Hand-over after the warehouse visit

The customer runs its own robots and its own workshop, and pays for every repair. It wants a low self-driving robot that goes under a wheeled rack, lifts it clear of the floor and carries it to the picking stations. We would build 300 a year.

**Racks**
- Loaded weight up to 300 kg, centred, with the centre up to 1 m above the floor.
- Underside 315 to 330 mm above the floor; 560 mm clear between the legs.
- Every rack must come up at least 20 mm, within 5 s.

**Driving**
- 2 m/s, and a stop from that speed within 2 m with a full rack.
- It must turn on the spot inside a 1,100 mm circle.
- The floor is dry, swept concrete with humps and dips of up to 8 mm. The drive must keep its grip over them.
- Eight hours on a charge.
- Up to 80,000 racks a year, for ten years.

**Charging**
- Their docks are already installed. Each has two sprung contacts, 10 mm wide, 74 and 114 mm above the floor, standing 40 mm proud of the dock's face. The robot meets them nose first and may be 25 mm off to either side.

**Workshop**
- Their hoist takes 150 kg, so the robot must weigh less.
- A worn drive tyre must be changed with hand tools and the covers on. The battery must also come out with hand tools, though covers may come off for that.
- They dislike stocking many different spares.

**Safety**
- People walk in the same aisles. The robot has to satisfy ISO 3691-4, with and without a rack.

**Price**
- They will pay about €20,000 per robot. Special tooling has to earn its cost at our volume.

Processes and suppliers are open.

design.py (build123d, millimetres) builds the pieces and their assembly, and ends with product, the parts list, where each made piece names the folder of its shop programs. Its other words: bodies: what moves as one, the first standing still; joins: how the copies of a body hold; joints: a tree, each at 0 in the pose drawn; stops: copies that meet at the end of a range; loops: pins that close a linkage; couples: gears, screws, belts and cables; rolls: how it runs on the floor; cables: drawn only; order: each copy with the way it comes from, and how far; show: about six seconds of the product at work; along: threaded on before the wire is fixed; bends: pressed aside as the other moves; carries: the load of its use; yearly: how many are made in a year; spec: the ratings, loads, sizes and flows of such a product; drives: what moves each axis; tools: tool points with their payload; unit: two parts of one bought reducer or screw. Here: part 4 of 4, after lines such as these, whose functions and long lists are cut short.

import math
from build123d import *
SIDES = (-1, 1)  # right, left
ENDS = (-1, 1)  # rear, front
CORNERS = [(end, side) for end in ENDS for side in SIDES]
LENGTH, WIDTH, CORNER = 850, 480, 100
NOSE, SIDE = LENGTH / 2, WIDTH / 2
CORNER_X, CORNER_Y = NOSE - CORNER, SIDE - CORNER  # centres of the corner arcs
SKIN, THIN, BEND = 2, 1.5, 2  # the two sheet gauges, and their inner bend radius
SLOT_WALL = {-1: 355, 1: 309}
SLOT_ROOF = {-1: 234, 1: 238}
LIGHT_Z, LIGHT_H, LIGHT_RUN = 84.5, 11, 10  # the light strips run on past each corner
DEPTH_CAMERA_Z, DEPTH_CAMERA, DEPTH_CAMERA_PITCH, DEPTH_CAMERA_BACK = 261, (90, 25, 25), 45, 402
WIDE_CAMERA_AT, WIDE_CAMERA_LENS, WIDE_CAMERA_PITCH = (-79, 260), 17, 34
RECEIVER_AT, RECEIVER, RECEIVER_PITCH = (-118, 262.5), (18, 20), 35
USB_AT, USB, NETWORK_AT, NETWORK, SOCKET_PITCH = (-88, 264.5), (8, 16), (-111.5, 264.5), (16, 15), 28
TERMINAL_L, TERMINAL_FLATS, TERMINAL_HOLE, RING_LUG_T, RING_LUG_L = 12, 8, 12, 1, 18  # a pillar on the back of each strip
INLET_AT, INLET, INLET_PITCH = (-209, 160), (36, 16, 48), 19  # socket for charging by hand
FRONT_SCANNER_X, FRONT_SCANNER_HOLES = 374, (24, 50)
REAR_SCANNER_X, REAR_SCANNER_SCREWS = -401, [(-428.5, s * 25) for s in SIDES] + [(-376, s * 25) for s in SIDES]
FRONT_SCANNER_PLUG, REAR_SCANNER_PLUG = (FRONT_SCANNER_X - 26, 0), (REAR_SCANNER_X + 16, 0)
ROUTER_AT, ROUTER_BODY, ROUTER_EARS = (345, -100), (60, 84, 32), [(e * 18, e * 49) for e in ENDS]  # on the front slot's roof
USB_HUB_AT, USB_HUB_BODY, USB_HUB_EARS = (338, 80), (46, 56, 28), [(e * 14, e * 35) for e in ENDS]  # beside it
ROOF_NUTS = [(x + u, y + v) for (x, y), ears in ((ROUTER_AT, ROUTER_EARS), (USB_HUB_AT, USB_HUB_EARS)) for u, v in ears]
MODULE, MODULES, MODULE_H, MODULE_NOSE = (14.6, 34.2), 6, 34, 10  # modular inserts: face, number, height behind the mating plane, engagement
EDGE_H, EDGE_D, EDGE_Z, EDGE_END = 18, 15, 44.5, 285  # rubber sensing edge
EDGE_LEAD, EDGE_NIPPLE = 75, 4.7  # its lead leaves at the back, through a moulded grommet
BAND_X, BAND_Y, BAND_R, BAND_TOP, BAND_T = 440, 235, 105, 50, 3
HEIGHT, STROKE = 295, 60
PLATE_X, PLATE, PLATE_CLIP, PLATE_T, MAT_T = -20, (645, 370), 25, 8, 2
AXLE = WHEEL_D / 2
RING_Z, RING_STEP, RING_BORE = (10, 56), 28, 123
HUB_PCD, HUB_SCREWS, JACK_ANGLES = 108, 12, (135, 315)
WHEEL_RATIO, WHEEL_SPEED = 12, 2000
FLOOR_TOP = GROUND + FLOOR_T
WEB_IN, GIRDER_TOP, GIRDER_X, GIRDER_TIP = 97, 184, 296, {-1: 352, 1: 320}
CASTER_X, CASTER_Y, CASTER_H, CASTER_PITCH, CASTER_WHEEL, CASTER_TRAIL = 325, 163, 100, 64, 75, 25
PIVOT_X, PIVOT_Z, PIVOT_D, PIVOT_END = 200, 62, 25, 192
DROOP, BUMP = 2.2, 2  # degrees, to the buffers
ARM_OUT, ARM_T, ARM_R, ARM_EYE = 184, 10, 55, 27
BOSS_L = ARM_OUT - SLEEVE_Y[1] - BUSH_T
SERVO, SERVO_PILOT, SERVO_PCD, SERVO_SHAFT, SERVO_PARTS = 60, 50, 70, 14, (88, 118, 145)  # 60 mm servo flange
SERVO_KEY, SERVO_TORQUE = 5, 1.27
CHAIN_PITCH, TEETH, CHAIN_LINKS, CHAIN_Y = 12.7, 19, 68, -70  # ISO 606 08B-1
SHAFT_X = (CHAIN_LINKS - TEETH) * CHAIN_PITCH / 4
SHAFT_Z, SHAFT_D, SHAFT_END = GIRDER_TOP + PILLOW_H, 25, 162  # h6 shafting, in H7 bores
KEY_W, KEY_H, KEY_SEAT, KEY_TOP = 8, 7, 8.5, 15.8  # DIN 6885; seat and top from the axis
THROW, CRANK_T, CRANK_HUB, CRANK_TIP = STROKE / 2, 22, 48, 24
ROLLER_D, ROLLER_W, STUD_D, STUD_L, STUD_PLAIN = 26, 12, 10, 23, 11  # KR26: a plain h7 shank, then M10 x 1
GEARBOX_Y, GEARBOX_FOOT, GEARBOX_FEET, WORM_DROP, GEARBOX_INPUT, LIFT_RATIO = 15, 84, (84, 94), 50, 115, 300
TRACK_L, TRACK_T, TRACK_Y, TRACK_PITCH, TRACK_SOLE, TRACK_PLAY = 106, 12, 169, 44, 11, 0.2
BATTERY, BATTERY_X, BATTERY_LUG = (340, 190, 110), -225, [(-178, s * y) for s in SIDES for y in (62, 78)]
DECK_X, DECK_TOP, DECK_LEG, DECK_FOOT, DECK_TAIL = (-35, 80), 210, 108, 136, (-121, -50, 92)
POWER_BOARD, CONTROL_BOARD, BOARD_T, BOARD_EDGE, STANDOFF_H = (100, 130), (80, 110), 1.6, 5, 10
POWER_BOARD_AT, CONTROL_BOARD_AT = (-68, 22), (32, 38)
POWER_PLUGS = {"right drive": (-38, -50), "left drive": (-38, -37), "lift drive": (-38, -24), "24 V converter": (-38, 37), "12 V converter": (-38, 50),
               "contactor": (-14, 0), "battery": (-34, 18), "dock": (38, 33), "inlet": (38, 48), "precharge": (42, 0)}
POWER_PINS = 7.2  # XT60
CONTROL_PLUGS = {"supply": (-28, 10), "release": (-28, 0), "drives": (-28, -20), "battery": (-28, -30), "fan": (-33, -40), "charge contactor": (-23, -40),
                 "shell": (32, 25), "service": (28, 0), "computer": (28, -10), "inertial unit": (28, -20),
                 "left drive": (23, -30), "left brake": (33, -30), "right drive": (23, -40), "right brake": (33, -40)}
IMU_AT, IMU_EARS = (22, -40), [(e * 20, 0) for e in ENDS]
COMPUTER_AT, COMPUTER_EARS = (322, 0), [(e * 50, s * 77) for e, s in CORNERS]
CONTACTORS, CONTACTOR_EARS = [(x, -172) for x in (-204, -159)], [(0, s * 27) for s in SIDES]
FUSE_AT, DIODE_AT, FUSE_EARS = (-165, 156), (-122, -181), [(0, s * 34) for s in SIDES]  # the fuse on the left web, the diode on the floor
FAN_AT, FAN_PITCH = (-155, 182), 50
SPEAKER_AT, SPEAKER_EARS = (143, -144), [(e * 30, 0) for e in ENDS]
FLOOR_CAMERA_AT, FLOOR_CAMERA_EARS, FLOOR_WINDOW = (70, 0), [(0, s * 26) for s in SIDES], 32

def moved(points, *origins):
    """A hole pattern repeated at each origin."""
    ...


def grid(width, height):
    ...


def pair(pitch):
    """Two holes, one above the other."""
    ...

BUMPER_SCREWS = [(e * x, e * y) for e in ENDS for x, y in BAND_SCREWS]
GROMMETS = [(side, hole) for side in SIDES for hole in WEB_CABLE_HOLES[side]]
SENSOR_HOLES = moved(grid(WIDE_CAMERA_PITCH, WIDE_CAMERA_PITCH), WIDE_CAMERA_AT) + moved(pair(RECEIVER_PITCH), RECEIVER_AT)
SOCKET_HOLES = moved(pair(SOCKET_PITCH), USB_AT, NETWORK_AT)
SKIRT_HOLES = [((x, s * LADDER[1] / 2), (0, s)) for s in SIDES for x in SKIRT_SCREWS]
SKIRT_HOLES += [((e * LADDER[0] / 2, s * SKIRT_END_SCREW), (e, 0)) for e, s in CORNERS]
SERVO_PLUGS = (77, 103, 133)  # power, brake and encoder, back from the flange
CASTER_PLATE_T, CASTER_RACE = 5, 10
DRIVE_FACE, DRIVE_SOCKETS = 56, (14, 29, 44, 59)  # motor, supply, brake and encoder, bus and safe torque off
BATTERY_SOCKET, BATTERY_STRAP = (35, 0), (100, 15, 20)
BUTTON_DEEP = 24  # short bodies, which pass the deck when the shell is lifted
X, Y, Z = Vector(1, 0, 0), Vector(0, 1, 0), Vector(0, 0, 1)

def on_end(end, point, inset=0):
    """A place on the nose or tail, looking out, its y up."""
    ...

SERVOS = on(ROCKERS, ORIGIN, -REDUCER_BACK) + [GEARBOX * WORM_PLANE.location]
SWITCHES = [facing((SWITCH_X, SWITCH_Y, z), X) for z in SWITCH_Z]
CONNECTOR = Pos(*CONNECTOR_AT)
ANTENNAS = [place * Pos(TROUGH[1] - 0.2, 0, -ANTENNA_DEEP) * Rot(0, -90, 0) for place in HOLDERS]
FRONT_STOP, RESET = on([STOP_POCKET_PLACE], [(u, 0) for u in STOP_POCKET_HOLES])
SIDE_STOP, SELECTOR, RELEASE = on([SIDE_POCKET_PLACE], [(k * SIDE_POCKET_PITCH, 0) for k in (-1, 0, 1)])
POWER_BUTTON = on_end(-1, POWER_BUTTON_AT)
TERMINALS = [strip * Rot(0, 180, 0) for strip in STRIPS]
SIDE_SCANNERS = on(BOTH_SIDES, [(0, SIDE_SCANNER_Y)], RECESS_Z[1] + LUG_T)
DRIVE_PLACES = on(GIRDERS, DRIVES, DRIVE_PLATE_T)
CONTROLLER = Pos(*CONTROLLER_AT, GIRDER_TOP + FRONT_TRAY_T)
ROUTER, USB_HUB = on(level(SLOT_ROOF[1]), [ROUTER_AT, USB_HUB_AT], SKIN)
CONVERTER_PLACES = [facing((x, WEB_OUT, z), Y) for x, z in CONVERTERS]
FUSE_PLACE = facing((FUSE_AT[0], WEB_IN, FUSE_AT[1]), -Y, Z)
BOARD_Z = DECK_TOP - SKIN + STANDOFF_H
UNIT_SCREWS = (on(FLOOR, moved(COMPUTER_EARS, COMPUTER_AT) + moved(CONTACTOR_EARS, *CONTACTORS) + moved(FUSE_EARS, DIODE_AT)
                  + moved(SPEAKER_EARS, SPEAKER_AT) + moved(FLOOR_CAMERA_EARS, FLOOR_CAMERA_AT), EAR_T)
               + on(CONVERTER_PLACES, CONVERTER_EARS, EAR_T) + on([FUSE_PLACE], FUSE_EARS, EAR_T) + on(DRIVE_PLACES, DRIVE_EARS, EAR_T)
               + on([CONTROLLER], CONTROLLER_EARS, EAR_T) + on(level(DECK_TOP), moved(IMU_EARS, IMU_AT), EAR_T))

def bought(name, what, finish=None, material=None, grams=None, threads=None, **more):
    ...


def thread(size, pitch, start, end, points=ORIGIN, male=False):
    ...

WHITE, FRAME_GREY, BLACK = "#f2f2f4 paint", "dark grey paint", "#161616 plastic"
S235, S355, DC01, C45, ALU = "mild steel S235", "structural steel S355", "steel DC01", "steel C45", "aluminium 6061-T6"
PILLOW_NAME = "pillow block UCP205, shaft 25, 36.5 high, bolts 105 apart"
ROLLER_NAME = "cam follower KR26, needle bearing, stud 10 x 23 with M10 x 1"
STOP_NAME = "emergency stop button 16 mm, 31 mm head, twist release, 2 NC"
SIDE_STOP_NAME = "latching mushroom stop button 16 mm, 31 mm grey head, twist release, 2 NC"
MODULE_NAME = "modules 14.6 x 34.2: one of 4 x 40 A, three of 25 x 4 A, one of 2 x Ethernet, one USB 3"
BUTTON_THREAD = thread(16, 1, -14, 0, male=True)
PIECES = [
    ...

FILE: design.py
    bought("Pillow inner ring", PILLOW_NAME, "bright steel", "bearing steel 100Cr6", 86),
    bought("Idler sprocket", "sprocket 08B-1, 19 teeth, bore 34 H8", "steel", C45, 510),
    bought("Locking bush", "keyless locking bush 25 x 34, six M6 clamping screws, 380 N m", "bright steel", "steel", 360),
    bought("Sprocket", "sprocket 08B-1, 19 teeth, bore 25, keyway 8", "steel", C45, 596, [{"male": False, "d": 6, "pitch": 1, "from": [30, 0, 14], "to": [KEY_TOP, 0, 14]}]),
    bought("Chain", f"roller chain 08B-1, simplex, {CHAIN_LINKS} pitches", "grey steel", "steel", 600),
    bought("Roller stud", ROLLER_NAME, "blackened steel", "bearing steel 100Cr6", 28, thread(STUD_D, 1, -STUD_L, -STUD_PLAIN, male=True)),
    bought("Roller", ROLLER_NAME, "bright steel", "bearing steel 100Cr6", 32),
    bought("End switch", "inductive proximity sensor M8 x 1, 24 V PNP, 4 mm range", "steel", "brass", 14, thread(8, 1, -18, 17, male=True)),
    bought("Battery", "LiFePO4 battery pack 48 V 30 Ah in a steel box, with protection board, thermistor, shunt, enable loop (output on while it is closed), main switch and strap", "#2b4a78 paint", "steel", 13000),
    bought("Battery plug", "keyed battery plug, 2 poles and 5 signal pins, 50 A", "grey plastic", "PC", 60),
    bought("Charge inlet", "two-pole charging socket 50 A, with pilot contacts", BLACK, "PC", 45),
    bought("Charge diode", "ideal-diode module 80 V 40 A, with through terminal for minus", "black plastic", "aluminium", 70),
    bought("Shell socket", f"docking frame with guide bushes and six female {MODULE_NAME}", "grey plastic", "aluminium and PC", 240),
    bought("Shell plug", f"floating docking frame with guide pins and six male {MODULE_NAME}", "grey plastic", "aluminium and PC", 260),
    bought("Terminal pillar", "hexagon pillar M5 x 12, male and female", "brass", "brass", 5, thread(5, 0.8, -6, 0, male=True) + thread(5, 0.8, TERMINAL_L, 3)),
    bought("Ring lug", "crimp ring lug M5 for 4 mm2", "tin-plated copper", "copper", 2),
    bought("Computer", "fanless navigation computer 12 V 45 W", "dark grey paint", "aluminium", 1100),
    bought("Safety controller", "two-channel safety controller with speed and position monitor for three encoders, 2 A safety outputs, 24 V 6 W", "yellow plastic", "PC", 380),
    bought("Router", "Wi-Fi router with 8-port Ethernet switch 12 V 6 W", "blue paint", "aluminium", 180),
    bought("USB hub", "three-port USB 3 hub 12 V 1 W", "black paint", "aluminium", 90),
    bought("Servo drive", "servo drive 48 V, 15 A rated, 45 A peak, CANopen, safe stop 1 and safe torque off", "black paint", "aluminium", 320),
    bought("Converter 24 V", "DC-DC converter 48 V to 24 V 150 W", "aluminium", "aluminium", 260),
    bought("Converter 12 V", "DC-DC converter 48 V to 12 V 100 W", "aluminium", "aluminium", 260),
    bought("Contactor", "DC contactor 50 A, 24 V coil, with mirror contact", "black plastic", "PA6", 190),
    bought("Main fuse", "fuse holder with 40 A 58 V bolt-down fuse", "red plastic", "PA6", 60),
    bought("Inertial unit", "inertial measurement unit 5 V 0.3 W", "orange paint", "aluminium", 25),
    bought("Speaker", "speaker 50 mm 8 ohm 2 W", "black plastic", "steel", 45),
    bought("Floor camera", "floor-code camera with ring light, USB 5 V 2.5 W", "black paint", "aluminium", 110),

    bought("Fan", "axial fan 60 x 60 x 25, 24 V 2 W", "black plastic", "PBT", 64),
    bought("Front scanner", "safety laser scanner 270 degrees, with Ethernet data, 24 V 6 W", BLACK, "aluminium and PC", 500, thread(5, 0.8, 0, -10, grid(*FRONT_SCANNER_HOLES))),
    bought("Rear scanner", "safety laser scanner 270 degrees, with Ethernet data, 24 V 4 W", BLACK, "aluminium and PC", 250, thread(3, 0.5, 0, -8, moved(REAR_SCANNER_SCREWS, (-REAR_SCANNER_X, 0)))),
    bought("Side scanner", "compact laser scanner with field output and Ethernet data, 24 V 3 W", BLACK, "PC", 120),
    bought("Depth camera", "stereo depth camera 90 x 25 x 25, USB 5 V 2 W", "#242424 plastic", "aluminium", 72, thread(3, 0.5, 0, 6, [(e * DEPTH_CAMERA_PITCH / 2, 0) for e in ENDS])),
    bought("Wide camera", "ultra-wide camera module, USB 5 V 1 W", BLACK, "aluminium", 30, thread(2.5, 0.45, 0, -6, grid(WIDE_CAMERA_PITCH, WIDE_CAMERA_PITCH))),
    bought("Dock receiver", "infrared docking receiver 5 V", BLACK, "PC", 12, thread(2.5, 0.45, 0, -6, pair(RECEIVER_PITCH))),
    bought("USB socket", "panel socket USB A with M3 ears", "#505050 plastic", "PVC", 10, thread(3, 0.5, 0, -6, pair(SOCKET_PITCH))),
    bought("Network socket", "panel socket RJ45 with M3 ears", BLACK, "PVC", 14, thread(3, 0.5, 0, -6, pair(SOCKET_PITCH))),
    bought("Front stop button", STOP_NAME, "yellow plastic", "PA6", 12, BUTTON_THREAD),
    bought("Front stop head", STOP_NAME, "#d5202a plastic", "PA6", 6),
    bought("Side stop button", SIDE_STOP_NAME, "grey plastic", "PA6", 12, BUTTON_THREAD),
    bought("Side stop head", SIDE_STOP_NAME, "light grey plastic", "PA6", 6),
    bought("Push button", "panel push button 16 mm, momentary, 1 NO", "#c4c0c0 steel", "stainless steel 304", 14, BUTTON_THREAD),
    bought("Release button", "panel push button 16 mm, momentary, 1 NO and 1 NC", "#c4c0c0 steel", "stainless steel 304", 14, BUTTON_THREAD),
    bought("Mode selector", "selector switch 16 mm, two positions, low knob, 15 mm high over the panel, 1 NO and 1 NC", "light grey plastic", "PA6", 14, BUTTON_THREAD),
    bought("Power button", "panel push button 16 mm, hexagon bezel, momentary, 2 NO", "#8f8c88 steel", "stainless steel 304", 18, BUTTON_THREAD),
    bought("Antenna", "Wi-Fi rod antenna 2.4 and 5 GHz, stud mount", BLACK, "TPU", 22, thread(6, 0.75, -9, 0, male=True)),
    bought("Light strip", "flexible RGB LED strip 24 V 2 W, self-adhesive", "white plastic", "silicone", 6),
    bought("Bumper edge", "pressure-sensitive safety edge 18 x 15, 8k2, self-adhesive, bent to order", "#262626 rubber", "rubber EPDM", 150),
]


def of(name, count=1, block=0):
    """The copies of a piece in one block of its numbering: the right or left, rear or front set."""
    return [f"{name}-{block * count + k + 1}" for k in range(count)]


def each(block, *pieces):
    """The same block of several pieces; a piece with more than one copy in a block is (name, count)."""
    return [copy for piece in pieces for copy in (of(piece, 1, block) if isinstance(piece, str) else of(*piece, block))]


def joined(how, first, *others):
    return [[first, other, how] for other in others]


def hinge(name, carrier, point, axis=(0, 1, 0), **more):
    return {"name": name, "type": "hinge", "on": carrier, "moves": name, "at": tuple(point), "axis": axis, **more}


def put(copies, way=None, travel=HEIGHT, **more):
    return {"put": copies, **({"from": tuple(way), "travel": travel} if way is not None else {}), **more}


def group(name, way, travel, *steps):
    """Built aside, then put in as one."""
    return [{"group": name, "steps": list(steps)}, put([f"@{name}"], way, travel)]


HANDS = list(enumerate(zip(("right", "left"), SIDES)))
SHAFT_NAMES = ("idler shaft", "drive shaft")
QUARTERS = [f"{end} {side}" for end in ("rear", "front") for side in ("right", "left")]
SERVO_CASE = ("Servo stator", "Servo brake", "Servo encoder")
SKINS = ["Right skin-1", "Left skin-1"]
HATCH_NUTS = [of("Hatch nut", 2, 1), of("Hatch nut", 2, 0)]  # in the right and the left skin

BODIES = {
    "frame": ["Floor plate-1"],
    **{f"{hand} rocker": each(i, "Rocker arm", "Rocker boss", "Rocker pad", "Caster pad", ("Rocker bush", 2), "Bump buffer", "Droop buffer", "Reducer housing", ("Hub bearing inner ring", 2),
                              ("Reducer screw", 6), "Flange O-ring", *SERVO_CASE, ("Servo screw", 4)) + each(2 + i, "Caster plate", ("Caster screw", 4)) for i, (hand, _) in HANDS},
    **{f"{hand} wheel": each(i, "Reducer drum", ("Hub bearing outer ring", 2), "Hub seal", "Hub ring", "Tread", "Hub cap", ("Hub screw", HUB_SCREWS), ("Hub cap screw", 3)) for i, (hand, _) in HANDS},
    **{f"{hand} rotor": each(i, "Servo rotor", "Reducer sun") for i, (hand, _) in HANDS},
    **{f"{quarter} swivel": of("Caster fork", 1, i) for i, quarter in enumerate(QUARTERS)},
    **{f"{quarter} caster": of("Caster wheels", 1, i) for i, quarter in enumerate(QUARTERS)},
    **{name: each(i, ("Crank key", 2), ("Pillow inner ring", 2), ("Crank spacer", 2), ("Crank", 2), ("Crank set screw", 2), ("Roller stud", 2)) + each(0, *own)
       for i, (name, own) in enumerate(zip(SHAFT_NAMES, (("Idler shaft", "Idler sprocket", "Locking bush"),
                                                         ("Drive shaft", "Sprocket", "Sprocket key", "Sprocket set screw", "Gearbox key", "Gearbox wheel"))))},
    **{f"{quarter} roller": of("Roller", 1, i) for i, quarter in enumerate(QUARTERS)},
    "lift rotor": ["Servo rotor-3", "Gearbox worm-1"],
    "lift": each(0, "Lift frame", ("Guide post", 4), ("Post collar", 4), ("Collar screw", 4), ("Stop ring", 4), ("Post washer", 4), ("Post screw", 4), ("Track", 4), ("Track screw", 8),
                 ("Skirt", 2), ("Skirt screw", len(SKIRT_HOLES)), "Load plate", "Mat", ("Plate screw", 8), ("Plate corner screw", 4)),
}

JOINS = [
    *[join for i, girder_copy in enumerate(("Right girder-1", "Left girder-1")) for join in joined(
        "weld", girder_copy, "Floor plate-1", "Gearbox shelf-1", *of("Cross tie", 3), *each(i, "Caster bracket", "Outrigger", "Bump stop", "Pivot sleeve"),
        *of("Pillow weld nut", 2, i), *of("Pillow weld nut", 2, 2 + i))],
    *joined("weld", "Right girder-1", *of("Plug arm", 2)),
    *joined("weld", "Gearbox shelf-1", *of("Gearbox weld nut", 4)),
    *joined("weld", "Floor plate-1", *of("Caster bracket", 2), "Cross tie-3"),
    *[join for i in range(2) for join in (
        *joined("weld", *each(i, "Caster bracket", ("Caster weld nut", 4))),
        *joined("press", *each(i, "Outrigger", "Shell pin")),
        *joined("weld", *each(i, "Rocker arm", "Rocker boss", "Rocker pad", "Caster pad")),
        *joined("press", *each(i, "Rocker boss", ("Rocker bush", 2))),
        *joined("overmould", *each(i, "Tread", "Hub ring")),
        *joined("weld", *each(i, "Bumper band", "Bumper ledge")),
        *joined("glue", *each(i, "Bumper band", "Bumper edge")),
        *joined("weld", *each(i, "Recess wall", "Wheel house", "Recess roof")),
        *joined("weld", SKINS[i], "Rear liner-1", "Front liner-1", "Front roof-1", *each(i, "Wheel house", "Recess wall", "Recess roof"),
                *of("Shell lug", 4)[i::2], *of("Weld stud", 2, i)),
        *joined("press", SKINS[i], *of("Clinch nut", 8)[i::2], *of("Clinch nut", 2, 4 + i), *HATCH_NUTS[i]),
        *joined("glue", SKINS[i], *of("Light diffuser", 4)[i::2]))],
    *joined("weld", "Left skin-1", "Right skin-1", "Stop pocket wall-1", "Side pocket wall-1"),
    *joined("weld", "Stop pocket wall-1", "Stop pocket panel-1"),
    *joined("weld", "Side pocket wall-1", "Side pocket panel-1"),
    *joined("weld", "Right skin-1", "Connector lug-1", "Inlet lug-1"),
    *joined("weld", "Rear liner-1", "Inlet lug-1"),
    *joined("press", "Front roof-1", *of("Roof nut", len(ROOF_NUTS))),
    *joined("weld", "Front liner-1", "Front roof-1"),
    *[join for i in range(4) for join in joined("press", *each(i, "Guide housing", "Guide bush")) + joined("glue", *each(i, "Light diffuser", "Light strip"))],
    *joined("snap", "Pivot shaft-1", *of("Circlip", 2)),
    *[join for i in range(4) for join in joined("glue", *each(i, "Guide housing", "Rest ring")) + joined("glue", *each(i, "Post collar", "Stop ring"))],
    *joined("press", "Board tray-1", *of("Standoff", 8), *of("Tray nut", 4)),
    *joined("press", "Battery-1", "Battery plug-1"),  # a plug, held by its contact springs and pulled by hand
    *joined("glue", "Load plate-1", "Mat-1"),
    *joined("glue", "Rear liner-1", "Scanner grommet-1"),
    *joined("glue", "Front roof-1", "Scanner grommet-2"),
    *joined("clamp", "Locking bush-1", "Idler shaft-1", "Idler sprocket-1"),
]

JOINTS = [
    *[joint for i, (hand, side) in HANDS for joint in (
        hinge(f"{hand} rocker", "frame", (PIVOT_X, side * (ARM_OUT - BOSS_L / 2), PIVOT_Z), range=[-DROOP, BUMP]),
        hinge(f"{hand} wheel", f"{hand} rocker", (0, side * (ARM_OUT + RING_STEP), AXLE)),
        hinge(f"{hand} rotor", f"{hand} rocker", (0, side * WEB_IN, AXLE)))],
    *[joint for quarter, (end, side) in zip(QUARTERS, CORNERS) for joint in (
        hinge(f"{quarter} swivel", f"{quarter.split()[1]} rocker" if end > 0 else "frame", (end * CASTER_X, side * CASTER_Y, CASTER_H - CASTER_RACE), (0, 0, 1)),
        hinge(f"{quarter} caster", f"{quarter} swivel", (end * CASTER_X - CASTER_TRAIL, side * CASTER_Y, CASTER_WHEEL / 2)))],
    *[hinge(name, "frame", (end * SHAFT_X, 0, SHAFT_Z), range=[0, 180]) for name, end in zip(SHAFT_NAMES, ENDS)],
    *[hinge(f"{quarter} roller", SHAFT_NAMES[end > 0], (end * SHAFT_X, side * TRACK_Y, SHAFT_Z - THROW)) for quarter, (end, side) in zip(QUARTERS, CORNERS)],
    hinge("lift rotor", "frame", SERVOS[2].position, (1, 0, 0)),
    {"name": "lift", "type": "slide", "on": "frame", "moves": "lift", "at": (PLATE_X, 0, HEIGHT), "axis": (0, 0, 1), "range": [0, STROKE]},
]


def caster(i):
    return [put(each(i, "Caster plate", "Caster fork", "Caster wheels"), -Z, 100), put(of("Caster screw", 4, i), -Z, 100)]


def drive_unit(i, hand, side):
    """A rocker with its reducer, servo, wheel and caster."""
    out = Y * side
    return group(
        f"{hand} drive unit", out, WIDTH,
        put(each(i, "Rocker arm")), put(each(i, "Rocker boss"), -out, 80), put(each(i, "Rocker pad"), -out, 40), put(each(i, "Caster pad"), Z, 20),
        put(of("Rocker bush", 1, 2 * i), -out, 30), put(of("Rocker bush", 1, 2 * i + 1), out, 30),
        put(each(i, "Bump buffer"), Z, 30), put(each(i, "Droop buffer"), -Z, 30),
        put(each(i, "Reducer housing", "Reducer sun", "Reducer drum", ("Hub bearing inner ring", 2), ("Hub bearing outer ring", 2), "Hub seal"), out, 60),
        put(of("Reducer screw", 6, i), -out, 40), put(each(i, "Flange O-ring"), -out, 20),
        put(each(i, *SERVO_CASE, "Servo rotor"), -out, 80), put(of("Servo screw", 4, i), -out, 160),
        *group(f"{hand} tyre", out, 60, put(each(i, "Hub ring")), put(each(i, "Tread"), in_place="poured")),  # injection moulded on the ring
        put(of("Hub screw", HUB_SCREWS, i), out, 50), put(each(i, "Hub cap"), out, 20), put(of("Hub cap screw", 3, i), out, 20),
        *caster(2 + i))


def crank_set(i, shaft, *gearing):
    """A cross shaft with all that turns with it, but the rollers."""
    per_end = [step for k, side in enumerate(SIDES) for n in [2 * i + k] for step in (
        put(each(n, "Pillow block", "Pillow outer ring", "Pillow inner ring"), Y * side, 80), put(each(n, "Crank spacer"), Y * side, 40),
        put(each(n, "Crank key"), Z, 20), put(each(n, "Crank"), Y * side, 40), put(each(n, "Crank set screw"), Z, 20))]
    return group(f"{SHAFT_NAMES[i]} set", Z, HEIGHT, put([shaft]), *gearing, *per_end)


def fitted(i, way, *pieces, travel=40):
    """Pieces that follow each other from one side."""
    return [put(each(i, piece), way, travel) for piece in pieces]


def button(number, way, *copies):
    return [put(list(copies), way, 50), put(of("Button nut", 1, number), -way, 40)]


# All the shell's steel is clinched and welded, and then powder coated as one, before anything of plastic goes in.
SHELL_WELDMENT = group(
    "coated shell weldment", None, 0,
    put(["Right skin-1"]), put(["Left skin-1"], Y, WIDTH), put(of("Clinch nut", 8), -Z), put(of("Hatch nut", 4), X, 20),
    *[put([copy], path=[[-end * 200, 0, 0], [0, 0, -HEIGHT]]) for copy, end in (("Rear liner-1", -1), ("Front roof-1", 1))], put(of("Roof nut", len(ROOF_NUTS)), -Z, 20),
    put(["Front liner-1"], path=[[-200, 0, 0], [0, 0, -HEIGHT]]),
    *[step for i, (_, side) in HANDS for step in (
        *fitted(i, Y * -side, "Wheel house", "Recess wall", "Recess roof", travel=60), put(of("Shell lug", 4)[i::2], Y * -side, 40), put(of("Clinch nut", 2, 4 + i), Y * -side, 20))],
    *fitted(0, -X, "Stop pocket wall", "Stop pocket panel", ("Weld stud", 4)), *fitted(0, -Y, "Side pocket wall", "Side pocket panel"),
    put(["Connector lug-1"], Y, 60), put(["Inlet lug-1"], path=[[20, 0, 0], [0, 100, 0]]))

SHELL = group(
    "shell", Z, HEIGHT, *SHELL_WELDMENT,
    put(["Shell socket-1"], Y, 60), put(of("Connector screw", 2), -Z, 20),
    put(["Charge inlet-1"], path=[[20, 0, 0], [0, 100, 0]]), *fitted(0, Z, ("Inlet screw", 2), travel=30),
    *[step for i, (end, side) in enumerate(CORNERS) for step in fitted(i, -(X * end + Y * side).normalized(), "Light diffuser", "Light strip", travel=20)],
    *[step for i, (hand, side) in HANDS for step in (
        *group(f"{hand} antenna", Y * side, 40, put(each(i, "Antenna holder")), put(each(i, "Antenna"), path=[[-10, 0, 0], [0, side * 30, 0]]), put(each(i, "Antenna nut"), X, 15)),
        put(of("Holder screw", 2, i), Y * side, 20))],
    *group("charger", -X, 40, put(["Charging block-1"]), put(of("Contact strip", 2), X, 20),
           *fitted(0, -X, ("Block washer", 4), ("Strip screw", 4), ("Terminal pillar", 2), ("Ring lug", 2), ("Terminal washer", 2), ("Terminal screw", 2), travel=20)),
    put(of("Block washer", 4, 1), -X, 20), put(of("Stud nut", 4), -X, 20),
    put(["Front scanner-1"], path=[[0, 0, -8.5], [120, 0, 0]]), put(["Rear scanner-1"], path=[[0, 0, -5.5], [-120, 0, 0]]),
    *group("depth camera", -X, 60, put(["Camera bracket-1"]), put(["Depth camera-1"], X, 20), put(of("Depth camera screw", 2), -X, 20)),
    *fitted(0, Z, ("Scanner grommet", 2), ("Front scanner screw", 4), ("Rear scanner screw", 4), travel=15),
    *[put(each(i, "Side scanner"), path=[[0, 0, 45], [0, -side * 60, 0], [0, 0, 100]]) for i, (_, side) in HANDS], put(of("Side scanner screw", 4), Z, 100),
    put(["Wide camera-1", "Dock receiver-1"], -X, 40), put(of("Sensor screw", len(SENSOR_HOLES)), X, 20),
    put(["Router-1", "USB hub-1"], Z, 60), put(of("Roof screw", len(ROOF_NUTS)), Z, 60),
    put(["USB socket-1", "Network socket-1"], X, 40), put(of("Socket screw", len(SOCKET_HOLES)), -X, 20),
    *fitted(0, -X, "Hatch", ("Hatch screw", 4)),
    *button(0, X, "Front stop button-1", "Front stop head-1"), *button(1, X, "Push button-1"), *button(2, Y, "Side stop button-1", "Side stop head-1"),
    *button(3, Y, "Mode selector-1"), *button(4, Y, "Release button-1"), *button(5, -X, "Power button-1"))

# In service the load plate alone opens the way to boards, fuses and chain. With the top cover off and four screws out, the shell lifts off its plug and over the deck;
# then the rear bumper is unscrewed from above, and the battery slides out.
ORDER = [
    put(["Floor plate-1"]), put(["Right girder-1", "Left girder-1"], Z), put(of("Pillow weld nut", 8), -Z, 20), put(of("Cross tie", 3), Z),
    *group("shelf", Z, HEIGHT, put(["Gearbox shelf-1"]), put(of("Gearbox weld nut", 4), -Z, 20)),
    put(of("Caster bracket", 2), -X, 150), put(of("Caster weld nut", 8), Z, 20),
    *[step for i, (_, side) in HANDS for step in fitted(i, Y * side, "Outrigger", "Bump stop", "Pivot sleeve", travel=150)], put(of("Plug arm", 2), -Y, 150),
    *[put([f"Grommet-{k + 1}" for k, (web, _) in enumerate(GROMMETS) if web == side], Y * side, 20) for side in SIDES],
    put(of("Shell pin", 2), Z, 20), *caster(0), *caster(1), put(["Static chain-1"], -Z, 20),
    put(["Pivot shaft-1"], Y, WIDTH), put(of("Pivot set screw", 2), X, 20), put(["Speaker-1"], -Y, 100),
    *[step for i, (hand, side) in HANDS for step in (*drive_unit(i, hand, side), *fitted(i, Y * side, "Rocker shim", "Circlip", travel=20))],
    put(["Converter 24 V-1", "Converter 12 V-1"], Y, SIDE), put(of("Unit screw", 18)[14:], Y, SIDE),
    put(["Main fuse-1"], path=[[0, -40, 0], [0, 0, 100]]), put(of("Unit screw", 20)[18:], -Y, 40),
    put(["Computer-1"], X, 200), put(["Floor camera-1", "Fan-1", *of("Contactor", 2), "Charge diode-1"], Z),
    *fitted(0, Z, ("Unit screw", 14), ("Fan washer", 4), ("Fan screw", 4), ("Gearbox shim", 4), "Chain shoe", travel=HEIGHT), put(of("Shoe screw", 2), -Y, SIDE),
    *crank_set(0, "Idler shaft-1", *fitted(0, -Y, "Locking bush", "Idler sprocket", travel=140)),
    *crank_set(1, "Drive shaft-1", put(["Gearbox key-1"], Z, 20), put(each(0, "Gearbox housing", "Gearbox worm", "Gearbox wheel"), Y, 200),
               put(each(2, *SERVO_CASE, "Servo rotor"), -X, 60), put(of("Servo screw", 4, 2), -X, 160),
               put(["Sprocket key-1"], -Z, 20), put(["Sprocket-1"], -Y, 140), put(["Sprocket set screw-1"], -Z, 30)),
    *fitted(0, Z, ("Pillow washer", 8), ("Pillow screw", 8), ("Gearbox screw", 4), travel=50),
    *group("board tray", Z, 100, put(["Board tray-1"]), put([*of("Standoff", 8), *of("Tray nut", 4)], -Z, 20)), put(of("Tray screw", 4, 2), Z, 20),
    put(["Chain-1"], in_place="opened"), *fitted(0, Z, "Chain guard", ("Guard screw", 2), travel=80),  # the chain is closed by its connecting link
    *[step for i, quarter in enumerate(QUARTERS) for step in group(
        f"{quarter} guide", Z, 100, put(each(i, "Guide housing")), *fitted(i, Z, "Guide bush", "Rest ring", travel=20),
        put(each(i, "Guide post"), -Z, 120), *fitted(i, -Z, "Stop ring", "Post collar", "Collar screw"))],
    put(of("Guide screw", 16), Z, 100),
    *fitted(0, Z, "Switch bracket", ("Switch bracket screw", 2)), *fitted(0, X, ("End switch", 2), ("End switch nut", 2), travel=60),
    put(["Drive plate-1", "Front tray-1"], Z, 100), put(of("Tray screw", 8), Z, 20),
    put([*of("Servo drive", 3), "Safety controller-1", "Inertial unit-1"], Z, 100), put(of("Unit screw", len(UNIT_SCREWS))[20:], Z, 80),
    *group("deck", Z, 150, put(["Lift frame-1"]), put(of("Track", 4), -Z, 20), put(of("Track screw", 8), Z, 40), put(["Skirt-1"], -Y, 40), put(["Skirt-2"], Y, 40),
           *[put([f"Skirt screw-{k + 1}" for k, (_, out) in enumerate(SKIRT_HOLES) if out == way], Vector(way), 20) for way in ((0, -1), (0, 1), (-1, 0), (1, 0))]),
    *[put(each(i, "Roller stud", "Roller"), Y * side, 50) for i, (_, side) in enumerate(CORNERS)],  # screwed in through the tracks' slots
    *fitted(0, Z, ("Post washer", 4), ("Post screw", 4)),
    put(["Battery-1"], -X, 400), put(of("Battery screw", len(BATTERY_LUG)), Z, 20), put(["Battery plug-1"], Z, 180),
    put(["Power board-1", "Control board-1"], Z, 100), put(of("Board screw", 8), Z, 20),
    *fitted(0, Z, "Load plate", "Mat", ("Plate screw", 8), ("Plate corner screw", 4)),
    *[step for i, (name, end, way) in enumerate(zip(("rear", "front"), ENDS, (Z, X))) for step in group(
        f"{name} bumper", way, HEIGHT, put(each(i, "Bumper band")), *fitted(i, Z, "Bumper ledge"), put(each(i, "Bumper edge"), X * end, 200))],
    put(of("Bumper screw", len(BUMPER_SCREWS)), Z, HEIGHT), *fitted(0, Z, ("Plug shim", 2), "Shell plug", ("Plug screw", 2), travel=150),
    *SHELL, *fitted(0, Z, ("Shell washer", 4), ("Shell screw", 4), travel=HEIGHT),
    *fitted(0, Z, "Top cover", ("Cover screw", 8), travel=HEIGHT),
]


# ---------------------------------------------------------------- Harness

def pin(place, x, y, z):
    return (place * Pos(x, y, z)).position


def power_plug(name, dx=0, dy=0):
    return pin(Pos(*POWER_BOARD_AT, BOARD_Z), POWER_PLUGS[name][0] + dx * POWER_PINS / 2, POWER_PLUGS[name][1] + dy * POWER_PINS / 2, BOARD_T)


def control_plug(name):
    return pin(Pos(*CONTROL_BOARD_AT, BOARD_Z), *CONTROL_PLUGS[name], BOARD_T)


def drive_plug(i, socket, half=0):
    return pin(DRIVE_PLACES[i], DRIVE_FACE, 5 * half - 8, DRIVE_SOCKETS[socket])


def servo_lead(i, plug, half=0):
    return pin(SERVOS[i], SERVO / 2 + 12, 5 * half, -SERVO_PLUGS[plug])


def battery_pole(k):
    return pin(Pos(BATTERY_X, 0, FLOOR_TOP), BATTERY_SOCKET[0] + 11 * k, BATTERY_SOCKET[1], BATTERY[2] + 24)


def contactor_pole(i, k):
    """k is -1 and 1 for the studs, 0 for the coil and the mirror contact."""
    return pin(Pos(*CONTACTORS[i], FLOOR_TOP), 0 if k else 13, 10 * k, 60 if k else 52)


def fuse_pole(k):
    return pin(FUSE_PLACE, 0, 18 * k, 32)


def diode_pole(k):
    return pin(Pos(*DIODE_AT, FLOOR_TOP), 0, 18 * k, 32)


def converter_pole(i, end, k=0):
    return pin(CONVERTER_PLACES[i], 40 * end, 7 * k, 32)


def safety_port(row, k):
    return pin(CONTROLLER, 20 * row, 10 * k, 32)


def router_port(side, row, k):
    """Two rows of four sockets face each side."""
    return pin(ROUTER, 14 * k - 21, side * ROUTER_BODY[1] / 2, 12 + 13 * row)


def hub_port(row, k):
    return pin(USB_HUB, 14 * k, -USB_HUB_BODY[1] / 2, 12 + 10 * row)


def computer_port(k):
    return pin(Pos(*COMPUTER_AT, FLOOR_TOP), -48, 14 * k, 64)


MODULE_ORDER = ("charging", "control", "rear signals", "Ethernet", "front signals", "USB")


def connector_port(way, module, k):
    """Leads leave the back of each module, up to five in a row."""
    return pin(CONNECTOR, MODULE[0] * (MODULE_ORDER.index(module) - (MODULES - 1) / 2), 7 * k, way * MODULE_H)


def socket_port(module, k=0):
    return connector_port(1, module, k)


def plug_port(module, k=0):
    return connector_port(-1, module, k)


def button_lead(place):
    return pin(place, 0, 0, -BUTTON_DEEP)


def side_lead(place):
    """The side pocket's buttons are wired from above, clear of the deck."""
    return pin(place, 0, 6.5, 7 - BUTTON_DEEP)


def scanner_lead(end, across):
    """Signals and Ethernet rise side by side through the grommet."""
    return Vector(*(FRONT_SCANNER_PLUG if end > 0 else REAR_SCANNER_PLUG), SLOT_ROOF[end]) + X * across


def side_scanner_lead(i, k):
    return pin(SIDE_SCANNERS[i], 8 * k, -8, 9)


def edge_lead(end):
    return Vector(end * (BAND_X - BAND_T - 2), end * EDGE_LEAD, EDGE_Z)


def strip_lead(i):
    return pin(TERMINALS[i], RING_LUG_L, 0, TERMINAL_L + 3.5)


def light_lead(i, at_side=True):
    end, side = CORNERS[i]
    x, y = (CORNER_X - LIGHT_RUN + 4, SIDE - 6) if at_side else (NOSE - 6, CORNER_Y - LIGHT_RUN + 4)
    return Vector(end * x, side * y, LIGHT_Z)


def cable(d, colour, start, end, route, body="frame"):
    """route: the corners between the two ends, each as the coordinates that change; a bare letter takes the far end's. A lead from a rocker is free in its first bend."""
    points, goal = [start], dict(zip("xyz", end))
    for move in route.split():
        changes = {word[0]: float(word[1:] or goal[word[0]]) for word in move.split(",")}
        points.append(Vector(*{**dict(zip("xyz", points[-1])), **changes}.values()))
    ways = [(b - a).normalized() for a, b in zip(points, points[1:] + [end])]
    through = [(body, start, ways[0])]
    for corner, before, after in zip(points[1:], ways, ways[1:]):
        back = 3.6 * d * math.tan(math.radians(before.get_angle(after)) / 2)
        through += [("frame", corner - before * back, before), ("frame", corner + after * back, after)]
    through.append(("frame", end, ways[-1]))
    return {"d": d, "finish": f"{colour} plastic", "through": [[carrier, tuple(point), tuple(way)] for carrier, point, way in through]}


# The harness is tied every 100 mm to girders, trays and shell; the ties are not drawn
# It keeps 7 mm from the deck and the cranks and 10 mm from the chain, and no lead passes through the chain's loop.
# All the shell's leads end in its socket, router or hub, and lie outside the deck, so that they lift off with it.
# Rails
#   48 V, 40 A: battery, main fuse beside its plug, power board. The pack's output is on while its enable loop is closed: by the power button's first pole,
#     and from then on by the control board's hold relay. The second pole asks for off; the relay drops once the computer has halted, or after 60 s.
#   Charging, 20 A, each way with a 25 A fuse: dock strips through contactor 2, hand socket through the diode, so both are dead to the touch.
#     It ends at 95 %, which leaves the battery room for the braking current.
#   48 V drive bus, 30 A: power board, precharged through a relay and 47 ohm, then through contactor 1; 20 A fuse and 2 x 2.5 mm2 to each servo drive.
#   24 V, 6 A: converter, 5 A fuse on its input; safety controller (scanners, drive logic and brakes) and control board.
#   12 V, 8 A: converter, 5 A fuse on its input; computer, router and USB hub. The USB ports give the cameras 5 V.
# Loads
#   Each servo: motor (4 x 1.5 mm2), brake and encoder from its own drive. The drives share one line for CAN, 24 V and the safe stop.
#   Safety controller, in: two stop buttons, reset, selector, release, pilot contacts, two bumper edges, four scanners, contactor 1's mirror contact,
#     both wheel encoders, and the deck's height on two channels: the lift's encoder and the two end switches.
#     Out: precharge relay, contactor 1, safe stop, safe torque off and brake release.
#     It allows 2 m/s with the deck down or up, less in bends with a raised rack, and 0.3 m/s in between; if the channels disagree, it stops the robot.
#     Every stop is of category 1: the drives brake at 1.2 m/s2, into the battery; only at rest, or after 2 s, do torque, contactor and holding brakes drop.
#   Brake release, hold-to-run: the button is only an input. With the selector at manual, from standstill and with the torque off, a safety output puts 24 V
#     on both wheel brakes, through diodes on the control board. Letting go, either stop button, a bumper edge or more than 0.5 m/s drops it.
#   Control board: hold relay, fan, contactor 2 and four lights out; power button, release, dock receiver, inertial unit and battery data in.
#   Computer: floor camera, speaker, CAN to the control board, and through the hub the depth and wide cameras and the USB socket.
#   Router: the four scanners' data, computer, safety controller, network socket, antennas.
# Plugs: on the control board each pin-out has a series and pin count of its own; on the power board the contactor's socket is the only male one.
# Docking connector: 4 charging poles; 21 front, 23 rear and 17 control cores in its three 25-pole modules; two Ethernet lines; one USB.
CABLES = [
    # 48 V
    cable(6, "red", battery_pole(1), fuse_pole(-1), "z188 y-44 z144 x-134 y8 x,y22 y42 y56,z"),  # battery plus
    cable(6, "red", fuse_pole(1), power_plug("battery", dx=-1), "y z206 x-188,z216 z254 x-144 x-134,z258 x"),  # fused plus
    cable(6, "black", battery_pole(-1), power_plug("battery", dx=1), "z266 x-170 x-158,y-8 x y"),  # battery minus
    cable(5, "red", power_plug("contactor", dy=1), contactor_pole(0, 1), "z260 y-22 x-122 z212 x-142,z192 z154 y z108 x"),  # drive contactor, in
    cable(5, "red", contactor_pole(0, -1), power_plug("contactor", dy=-1), "z144 y-130 x-182,y-108 y-90 x-192,y-78 y-28 x-152 z188 x-120,z220 z254 x y"),  # drive contactor, out
    cable(6, "red", power_plug("right drive"), drive_plug(0, 1), "z258 y16 x-184 z214 y x-212 x-220,z"),  # right drive supply
    cable(6, "red", power_plug("left drive"), drive_plug(1, 1), "z258 x-180 y56 z214 y x-212 x-220,z"),  # left drive supply
    cable(6, "red", power_plug("lift drive"), drive_plug(2, 1), "z256 y x-150 x-190,z"),  # lift drive supply
    cable(5, "red", plug_port("charging", -1), contactor_pole(1, -1), "z111 y-139 x34 x11,z134 x-62 x-74,z122 x-90 x-132,y x"),  # dock plus
    cable(5, "red", contactor_pole(1, 1), power_plug("dock", dx=-1), "z100 y-146,z116 z154 y-120 x-174,y-104 y-56 x-142,y-24 y52 z200 x-114,z228 z254 x-92 x-84,y x"),  # charge contactor, out
    cable(5, "black", plug_port("charging", -2), power_plug("dock", dx=1), "z111 x148,y-204.5 y-172 y-154,z94 y-126 z154 y-26 x118 x94,z178 z262 y x"),  # dock minus
    cable(7, "black", plug_port("charging"), diode_pole(-1), "z118 y-148 x34 x18,z134 x y"),  # hand charging
    cable(7, "black", diode_pole(1), power_plug("inlet"), "z94 x-134,z110 z154 y z206 x-120,z222 z262 x"),  # charge diode, out
    cable(5, "red", power_plug("24 V converter"), converter_pole(0, -1), "z270 y116 x-214 z224 y152,z188 z120 x,z110 z"),  # 24 V converter, in
    cable(5, "red", power_plug("12 V converter"), converter_pole(1, -1), "z260 y116 x z226 y152,z190 z"),  # 12 V converter, in
    # Servos
    cable(7, "orange", servo_lead(0, 0), drive_plug(0, 0), "x74 z138 x-44 x-58,z146 x-138 x-152,y-92 x-186 y z", "right rocker"),  # right motor
    cable(7, "orange", servo_lead(1, 0), drive_plug(1, 0), "x74 z144 x-58 x-78,y64 x-166 y z", "left rocker"),  # left motor
    cable(7, "orange", servo_lead(2, 0), drive_plug(2, 0), "y88 x-132 x-164,z x-188 x-214,y"),  # lift motor
    cable(4, "green", servo_lead(0, 2, -1), drive_plug(0, 2, 1), "x54 x64,y-20 x86 z112 x60,z138 z160 x-152 z182 x-178,z208 z x-204 x-218,y", "right rocker"),  # right encoder
    cable(4, "green", servo_lead(1, 2, 1), drive_plug(1, 2, 1), "x64 y-4 z144 y-18,z158 z194 x-136 x-144,y-14 x-176 z x-208 y", "left rocker"),  # left encoder
    cable(4, "green", servo_lead(2, 2, -1), drive_plug(2, 2, 1), "y76 x-124 y44 x-148 x-172,y x-196 z"),  # lift encoder
    cable(4, "green", servo_lead(0, 2, 1), safety_port(-1, -2), "x78 z170 y-44,z186 z202 x116,z240 x204 x218,y-58 x y", "right rocker"),  # right encoder, safe speed
    cable(4, "green", servo_lead(1, 2, -1), safety_port(-1, -1), "x226 z272 y z248 x,z232", "left rocker"),  # left encoder, safe speed
    cable(4, "green", servo_lead(2, 2, 1), safety_port(-1, 6), "y84 y96,z188 z240 x y"),  # lift encoder, safe position
    cable(3, "black", servo_lead(0, 1), control_plug("right brake"), "x84 z124 y-38,z144 z210 x,z230 z248 y", "right rocker"),  # right brake
    cable(3, "black", servo_lead(1, 1), control_plug("left brake"), "x84 z128 x94,z138 z238 y x", "left rocker"),  # left brake
    cable(3, "black", servo_lead(2, 1), drive_plug(2, 2, -1), "y82 x-96 x-102,z174 x-200 y z"),  # lift brake
    cable(3, "black", drive_plug(0, 2, -1), control_plug("right drive"), "x-200 z260 x y"),  # right drive's brake output
    cable(3, "black", drive_plug(1, 2, -1), control_plug("left drive"), "x-216 x-200,z248 x-120 x-108,y-4 x-86 x-74,y x"),  # left drive's brake output
    # 24 V and 12 V
    cable(4, "blue", converter_pole(0, 1, -1), safety_port(-1, 3), "y152 x-84 z156 y108 x148 y68 x182 z250 x y"),  # 24 V to the safety controller
    cable(4, "blue", converter_pole(0, 1, 1), control_plug("supply"), "y152 z120 x-100,z148 z214 y98 y70,z242 y x"),  # 24 V to the control board
    cable(5, "blue", converter_pole(1, 1, -1), computer_port(4), "y154 x-92 y108 x-32 x-2,z148 x234 y z112 x"),  # 12 V to the computer
    cable(3, "blue", plug_port("control", 1), converter_pole(1, 1, 1), "z128 y-106 x-30 x-54,z152 x-66 x-108,y-64 y48 x-90,y66 y150 z x"),  # 12 V to the shell
    # Safety
    cable(8, "yellow", plug_port("front signals"), safety_port(1, -3), "z114 y-160 y-123,z151 y-94 x220,y-60 y-10 z196 y,z216 z260 x"),  # front scanner, both stop buttons, reset, selector
    cable(8, "yellow", plug_port("rear signals"), safety_port(1, -5), "z114 y-160 y-123,z151 y x221 z252 x"),  # rear and side scanners, release button, pilot contacts
    cable(3, "yellow", edge_lead(-1), safety_port(1, -6), "x-408 y-106 z108 x-206 z168 x300 z186 x,z204 z232 y"),  # rear bumper edge
    cable(3, "yellow", edge_lead(1), safety_port(1, 4), "x298 z202 x258 z236 y x"),  # front bumper edge
    cable(3, "yellow", contactor_pole(0, 0), safety_port(-1, 0), "z146 y-124 x-178,y-110 x60 x126,y-44 x216 y z236 x"),  # drive contactor's coil and mirror contact
    cable(3, "yellow", power_plug("precharge"), safety_port(-1, -4), "z258 y x44 x58,z244 x232 x,z234"),  # precharge relay
    cable(4, "yellow", drive_plug(0, 3, -1), safety_port(-1, -6), "x-206 y-92 z184 x220 x,z206 z240 y"),  # drives' 24 V, safe stop and safe torque off
    cable(3, "yellow", pin(SWITCHES[0], 0, 0, 22), safety_port(-1, 5), "x-38 y108 y90,z216 z240 x182 x222,y x"),  # lower end switch
    cable(3, "yellow", pin(SWITCHES[1], 0, 0, 22), safety_port(1, 6), "x-40 y122 y112,z252 y94 x y"),  # upper end switch
    cable(3, "yellow", safety_port(-1, 4), control_plug("release"), "z244 x216 y86 x y"),  # safety output for the brake release
    # Control and data
    cable(4, "violet", drive_plug(0, 3, 1), drive_plug(1, 3, -1), "x-208 y"),  # link, right to left drive
    cable(4, "violet", drive_plug(1, 3, 1), drive_plug(2, 3, -1), "x-208 y"),  # link, left to lift drive

    cable(4, "violet", drive_plug(2, 3, 1), control_plug("drives"), "x-218 x-196,y46 x-96 x-68,y x"),  # CAN to the drives
    cable(4, "violet", computer_port(3), control_plug("computer"), "z178 x248 x228,y62 x184 z246 x y"),  # CAN to the computer
    cable(4, "violet", battery_pole(0), control_plug("battery"), "z242 x-168 x-156,y12 x-34 x-18,z258 x z238 y,z230"),  # battery data and enable loop
    cable(6, "grey", plug_port("control", -1), control_plug("shell"), "z118 y-160 y-128,z86 y-32 x84 z254 x20 y x"),  # lights, dock receiver, power button
    cable(3, "grey", Vector(FAN_AT[0] + 30, FAN_AT[1] + 15, FLOOR_TOP + 20), control_plug("fan"), "x-112 y146 z188 x-42 y98 z238 y26 x y"),  # fan
    cable(3, "grey", contactor_pole(1, 0), control_plug("charge contactor"), "z128 x-154,z136 z154 y-154 x-148,y-146 y-32 z174 x-128,z194 z214 x-14 y z238 x"),  # charge contactor's coil
    cable(3, "grey", Vector(*IMU_AT, DECK_TOP + 14), control_plug("inertial unit"), "z238 x y"),  # inertial unit
    cable(4, "grey", plug_port("Ethernet", 1), safety_port(1, 1), "z128 y-142 z152 x234,z214 z240 y-66 x,y-18 y"),  # Ethernet, safety controller
    cable(4, "grey", plug_port("Ethernet", -1), computer_port(-3), "z120 y-108 x242 y x"),  # Ethernet, computer
    cable(4, "black", plug_port("USB"), computer_port(-4), "z128 y-138 x248,y-90 x y"),  # USB, shell
    cable(4, "black", Vector(*FLOOR_CAMERA_AT, FLOOR_TOP + 42), computer_port(0), "z100 x242 x252,z108 x"),  # USB, floor camera
    cable(3, "black", Vector(*SPEAKER_AT, FLOOR_TOP + 24), computer_port(-2), "z80 y x202 x230,z108 x"),  # speaker
    # In the shell, from its socket
    cable(5, "red", socket_port("charging", -1), strip_lead(1), "z270 x196 x210,y-232 x276 z170 x308,z138 x342 x,y-174 y-54 y-30,z"),  # upper dock strip, plus
    cable(5, "black", socket_port("charging", -2), strip_lead(0), "z250 x180 x200,y-232 x262 z130 x342 x,y-174 y-44 z"),  # lower dock strip, minus
    cable(7, "black", socket_port("charging"), Vector(1 - SLOT_WALL[-1] + INLET[2] - SKIN, *INLET_AT), "z240 x-160 x-180,y x-240 z"),  # hand charging and pilot contacts
    cable(6, "yellow", socket_port("front signals"), scanner_lead(1, -2.5), "z284 x y"),  # front scanner
    cable(4, "yellow", socket_port("front signals", 1), button_lead(FRONT_STOP), "z247 x381 y-55 x369,y-43 y36 y50,z y"),  # front stop button
    cable(3, "yellow", socket_port("front signals", -1), button_lead(RESET), "z247 x388 y-53 x374,y-39 y84 y98,z y"),  # reset
    cable(4, "yellow", socket_port("front signals", 2), side_lead(SIDE_STOP), "z246 x311 y x"),  # side stop button
    cable(3, "yellow", socket_port("front signals", -2), side_lead(SELECTOR), "z228 x250 x293,z271 x311 y x"),  # mode selector
    cable(6, "yellow", socket_port("rear signals"), scanner_lead(-1, 2.5), "z256 x-360 x,y-188.5 y"),  # rear scanner
    cable(5, "yellow", socket_port("rear signals", 1), side_scanner_lead(0, -1), "z246 x"),  # right scanner
    cable(5, "yellow", socket_port("rear signals", -2), side_scanner_lead(1, 1), "z236 x248 x289,z277 x331 y x"),  # left scanner
    cable(4, "yellow", socket_port("rear signals", 2), side_lead(RELEASE), "z258 x311 y195 x205 x188,y x"),  # release button
    cable(3, "grey", socket_port("control", 1), button_lead(POWER_BUTTON), "z234 x70 x63,y-197 x-200 x-214,z248 x-372 y60 y71,z y"),  # power button
    cable(3, "grey", socket_port("control", -1), pin(on_end(1, RECEIVER_AT, SKIN), 0, 0, -20), "z x370 x390,y-198 y"),  # dock receiver
    cable(4, "white", socket_port("control", -2), light_lead(2), "z243 x190 x199,y x250 z"),  # front right light
    cable(4, "white", light_lead(3, at_side=False), light_lead(2, at_side=False), "y120 x416,y112 y76 x406,y66 y-106 x,y-120"),  # front left light
    cable(4, "white", socket_port("control"), light_lead(0), "z248 x-100 x-110,y-221 x-190 z135 y,z122 z"),  # rear right light
    cable(4, "white", light_lead(0, at_side=False), light_lead(1, at_side=False), "y-118 y-92,z110 y92 y118,z"),  # rear left light
    cable(3, "blue", socket_port("control", 2), router_port(-1, 1, 0), "z x"),  # 12 V to the router
    cable(4, "grey", socket_port("Ethernet", 1), router_port(-1, 0, 0), "z x"),  # router to safety controller
    cable(4, "grey", socket_port("Ethernet", -1), router_port(-1, 0, 1), "z x"),  # router to computer
    cable(4, "black", socket_port("USB"), hub_port(1, -1), "z277 x y20 y35,z"),  # hub to computer
    # In the shell, to router and hub
    cable(4, "grey", scanner_lead(1, 3), router_port(1, 1, 3), "z y-30 x,y-44"),  # Ethernet, front scanner
    cable(4, "grey", scanner_lead(-1, -3), router_port(1, 1, 0), "z272 y188 x-358,y218 x250 x270,z252 x286 x298,z x324 y194 x312,y182 y-34 x,y-46"),  # Ethernet, rear scanner
    cable(4, "grey", side_scanner_lead(0, 1), router_port(-1, 1, 1), "z x"),  # Ethernet, right scanner
    cable(4, "grey", side_scanner_lead(1, -1), router_port(1, 1, 1), "z284 x y-26 y-46,z"),  # Ethernet, left scanner
    cable(4, "grey", pin(on_end(-1, NETWORK_AT, SKIN), 0, 0, -28), router_port(1, 0, 1), "x-364 y191 x-330,y225 x300 x314,z278 x y-20 y-46,z"),  # network socket
    cable(3, "black", pin(ANTENNAS[0], 0, 0, -9), router_port(-1, 1, 3), "x-96 z284 x-60 x-45,y-218 x y-180 y-161,z"),  # right antenna
    cable(3, "black", pin(ANTENNAS[1], 0, 0, -9), router_port(1, 0, 3), "x-96 z x348 x378,y202 y-36 x,y-48"),  # left antenna
    cable(3, "blue", router_port(1, 0, 0), hub_port(0, -1), ""),  # 12 V on to the hub
    cable(4, "black", Vector(DEPTH_CAMERA_BACK, -39, DEPTH_CAMERA_Z), hub_port(0, 1), "x388 x376,z272 x y20 y40,z"),  # depth camera
    cable(4, "black", pin(on_end(1, WIDE_CAMERA_AT, SKIN), 0, 0, -22), hub_port(1, 1), "x378 y-56 y-38,z278 y-22 x,y4 y22 y38,z"),  # wide camera
    cable(4, "black", pin(on_end(-1, USB_AT, SKIN), 0, 0, -26), hub_port(1, 0), "x-371 y194 x-333,y232 x308 x320,z276 x344 y102 x370,y76 y60 y46,z y22 x"),  # USB socket
]

WHEEL_TORQUE = round(SERVO_TORQUE * WHEEL_RATIO * 0.95, 1)  # N m; the servo gives three times as much for seconds
LIFT_TORQUE = 120  # N m: the worm box's rating; the drive's current limit keeps the peak to 1.5 times that, and the servo's brake holds the load
PAYLOAD = 300
product = {
    "name": "ForwardX rack-lifting warehouse robot, 300 kg",
    "yearly": 300,
    "pieces": {name: entry for piece in PIECES for name, entry in piece.items()},
    "bodies": BODIES,
    "joins": JOINS,
    "joints": JOINTS,
    "stops": [{"joint": "lift", "at": 0, "between": ["Lift frame-1", "Rest ring-1"]}, {"joint": "lift", "at": STROKE, "between": ["Stop ring-1", "Guide housing-1"]},
              *[stop for i, (hand, _) in HANDS for stop in ({"joint": f"{hand} rocker", "at": BUMP, "between": each(i, "Bump buffer", "Bump stop")},
                                                            {"joint": f"{hand} rocker", "at": -DROOP, "between": [*each(i, "Droop buffer"), "Floor plate-1"]})]],
    "bends": [each(i, "Bump buffer", "Bump stop") for i, _ in HANDS],
    "loops": [{"between": ["lift", "front left roller"], "type": "slot", "at": (SHAFT_X, TRACK_Y, SHAFT_Z - THROW), "axis": (0, 1, 0), "along": (1, 0, 0)}],
    "couples": [*[{"follows": f"{hand} rotor", "drive": f"{hand} wheel", "ratio": WHEEL_RATIO, "between": each(i, "Reducer sun", "Reducer drum"), "unit": True} for i, (hand, _) in HANDS],
                {"follows": "lift rotor", "drive": "drive shaft", "ratio": LIFT_RATIO, "between": ["Gearbox worm-1", "Gearbox wheel-1"], "unit": True},
                {"follows": "idler shaft", "drive": "drive shaft", "between": ["Idler sprocket-1", "Sprocket-1"], "belt": "Chain-1"}],
    "drives": [*[{"joint": f"{hand} wheel", "by": each(i, "Servo stator", "Servo rotor"), "rated": WHEEL_TORQUE, "peak": 3 * WHEEL_TORQUE, "speed": round(math.degrees(WHEEL_SPEED / AXLE)), "brake": True} for i, (hand, _) in HANDS],
               {"joint": "drive shaft", "by": each(2, "Servo stator", "Servo rotor"), "rated": LIFT_TORQUE, "peak": 1.5 * LIFT_TORQUE, "speed": 60, "brake": True}],
    "tools": [{"on": "Mat-1", "at": (PLATE_X, 0, HEIGHT), "payload_kg": PAYLOAD}],
    "carries": [{"on": ["Mat-1"], "newtons": round(9.81 * PAYLOAD)}],
    "rolls": {"along": (1, 0, 0), "wheels": [[f"{hand} wheel", f"Tread-{i + 1}"] for i, (hand, _) in HANDS] + [[f"{quarter} caster", f"Caster wheels-{i + 1}"] for i, quarter in enumerate(QUARTERS)]},
    "cables": CABLES,
    "order": ORDER,
    "show": [{"light": True, "seconds": 0.2}, {"move": {"roll": 400}, "seconds": 1.5}, {"move": {"drive shaft": 180}, "seconds": 1.7},
             {"move": {"roll": 800}, "seconds": 1.5}, {"move": {"drive shaft": 0}, "seconds": 1.7}],
    "spec": {"size": [2 * (BAND_X + EDGE_D), 2 * (BAND_Y + EDGE_D), HEIGHT], "grams": 120000, "volts": 48, "run_hours": 8,
             "work": [{"drive": "drive shaft", "by": "motor", "out": "lift", "travel": STROKE, "newtons": round(9.81 * PAYLOAD), "rated": 1000 * LIFT_TORQUE}]},
}
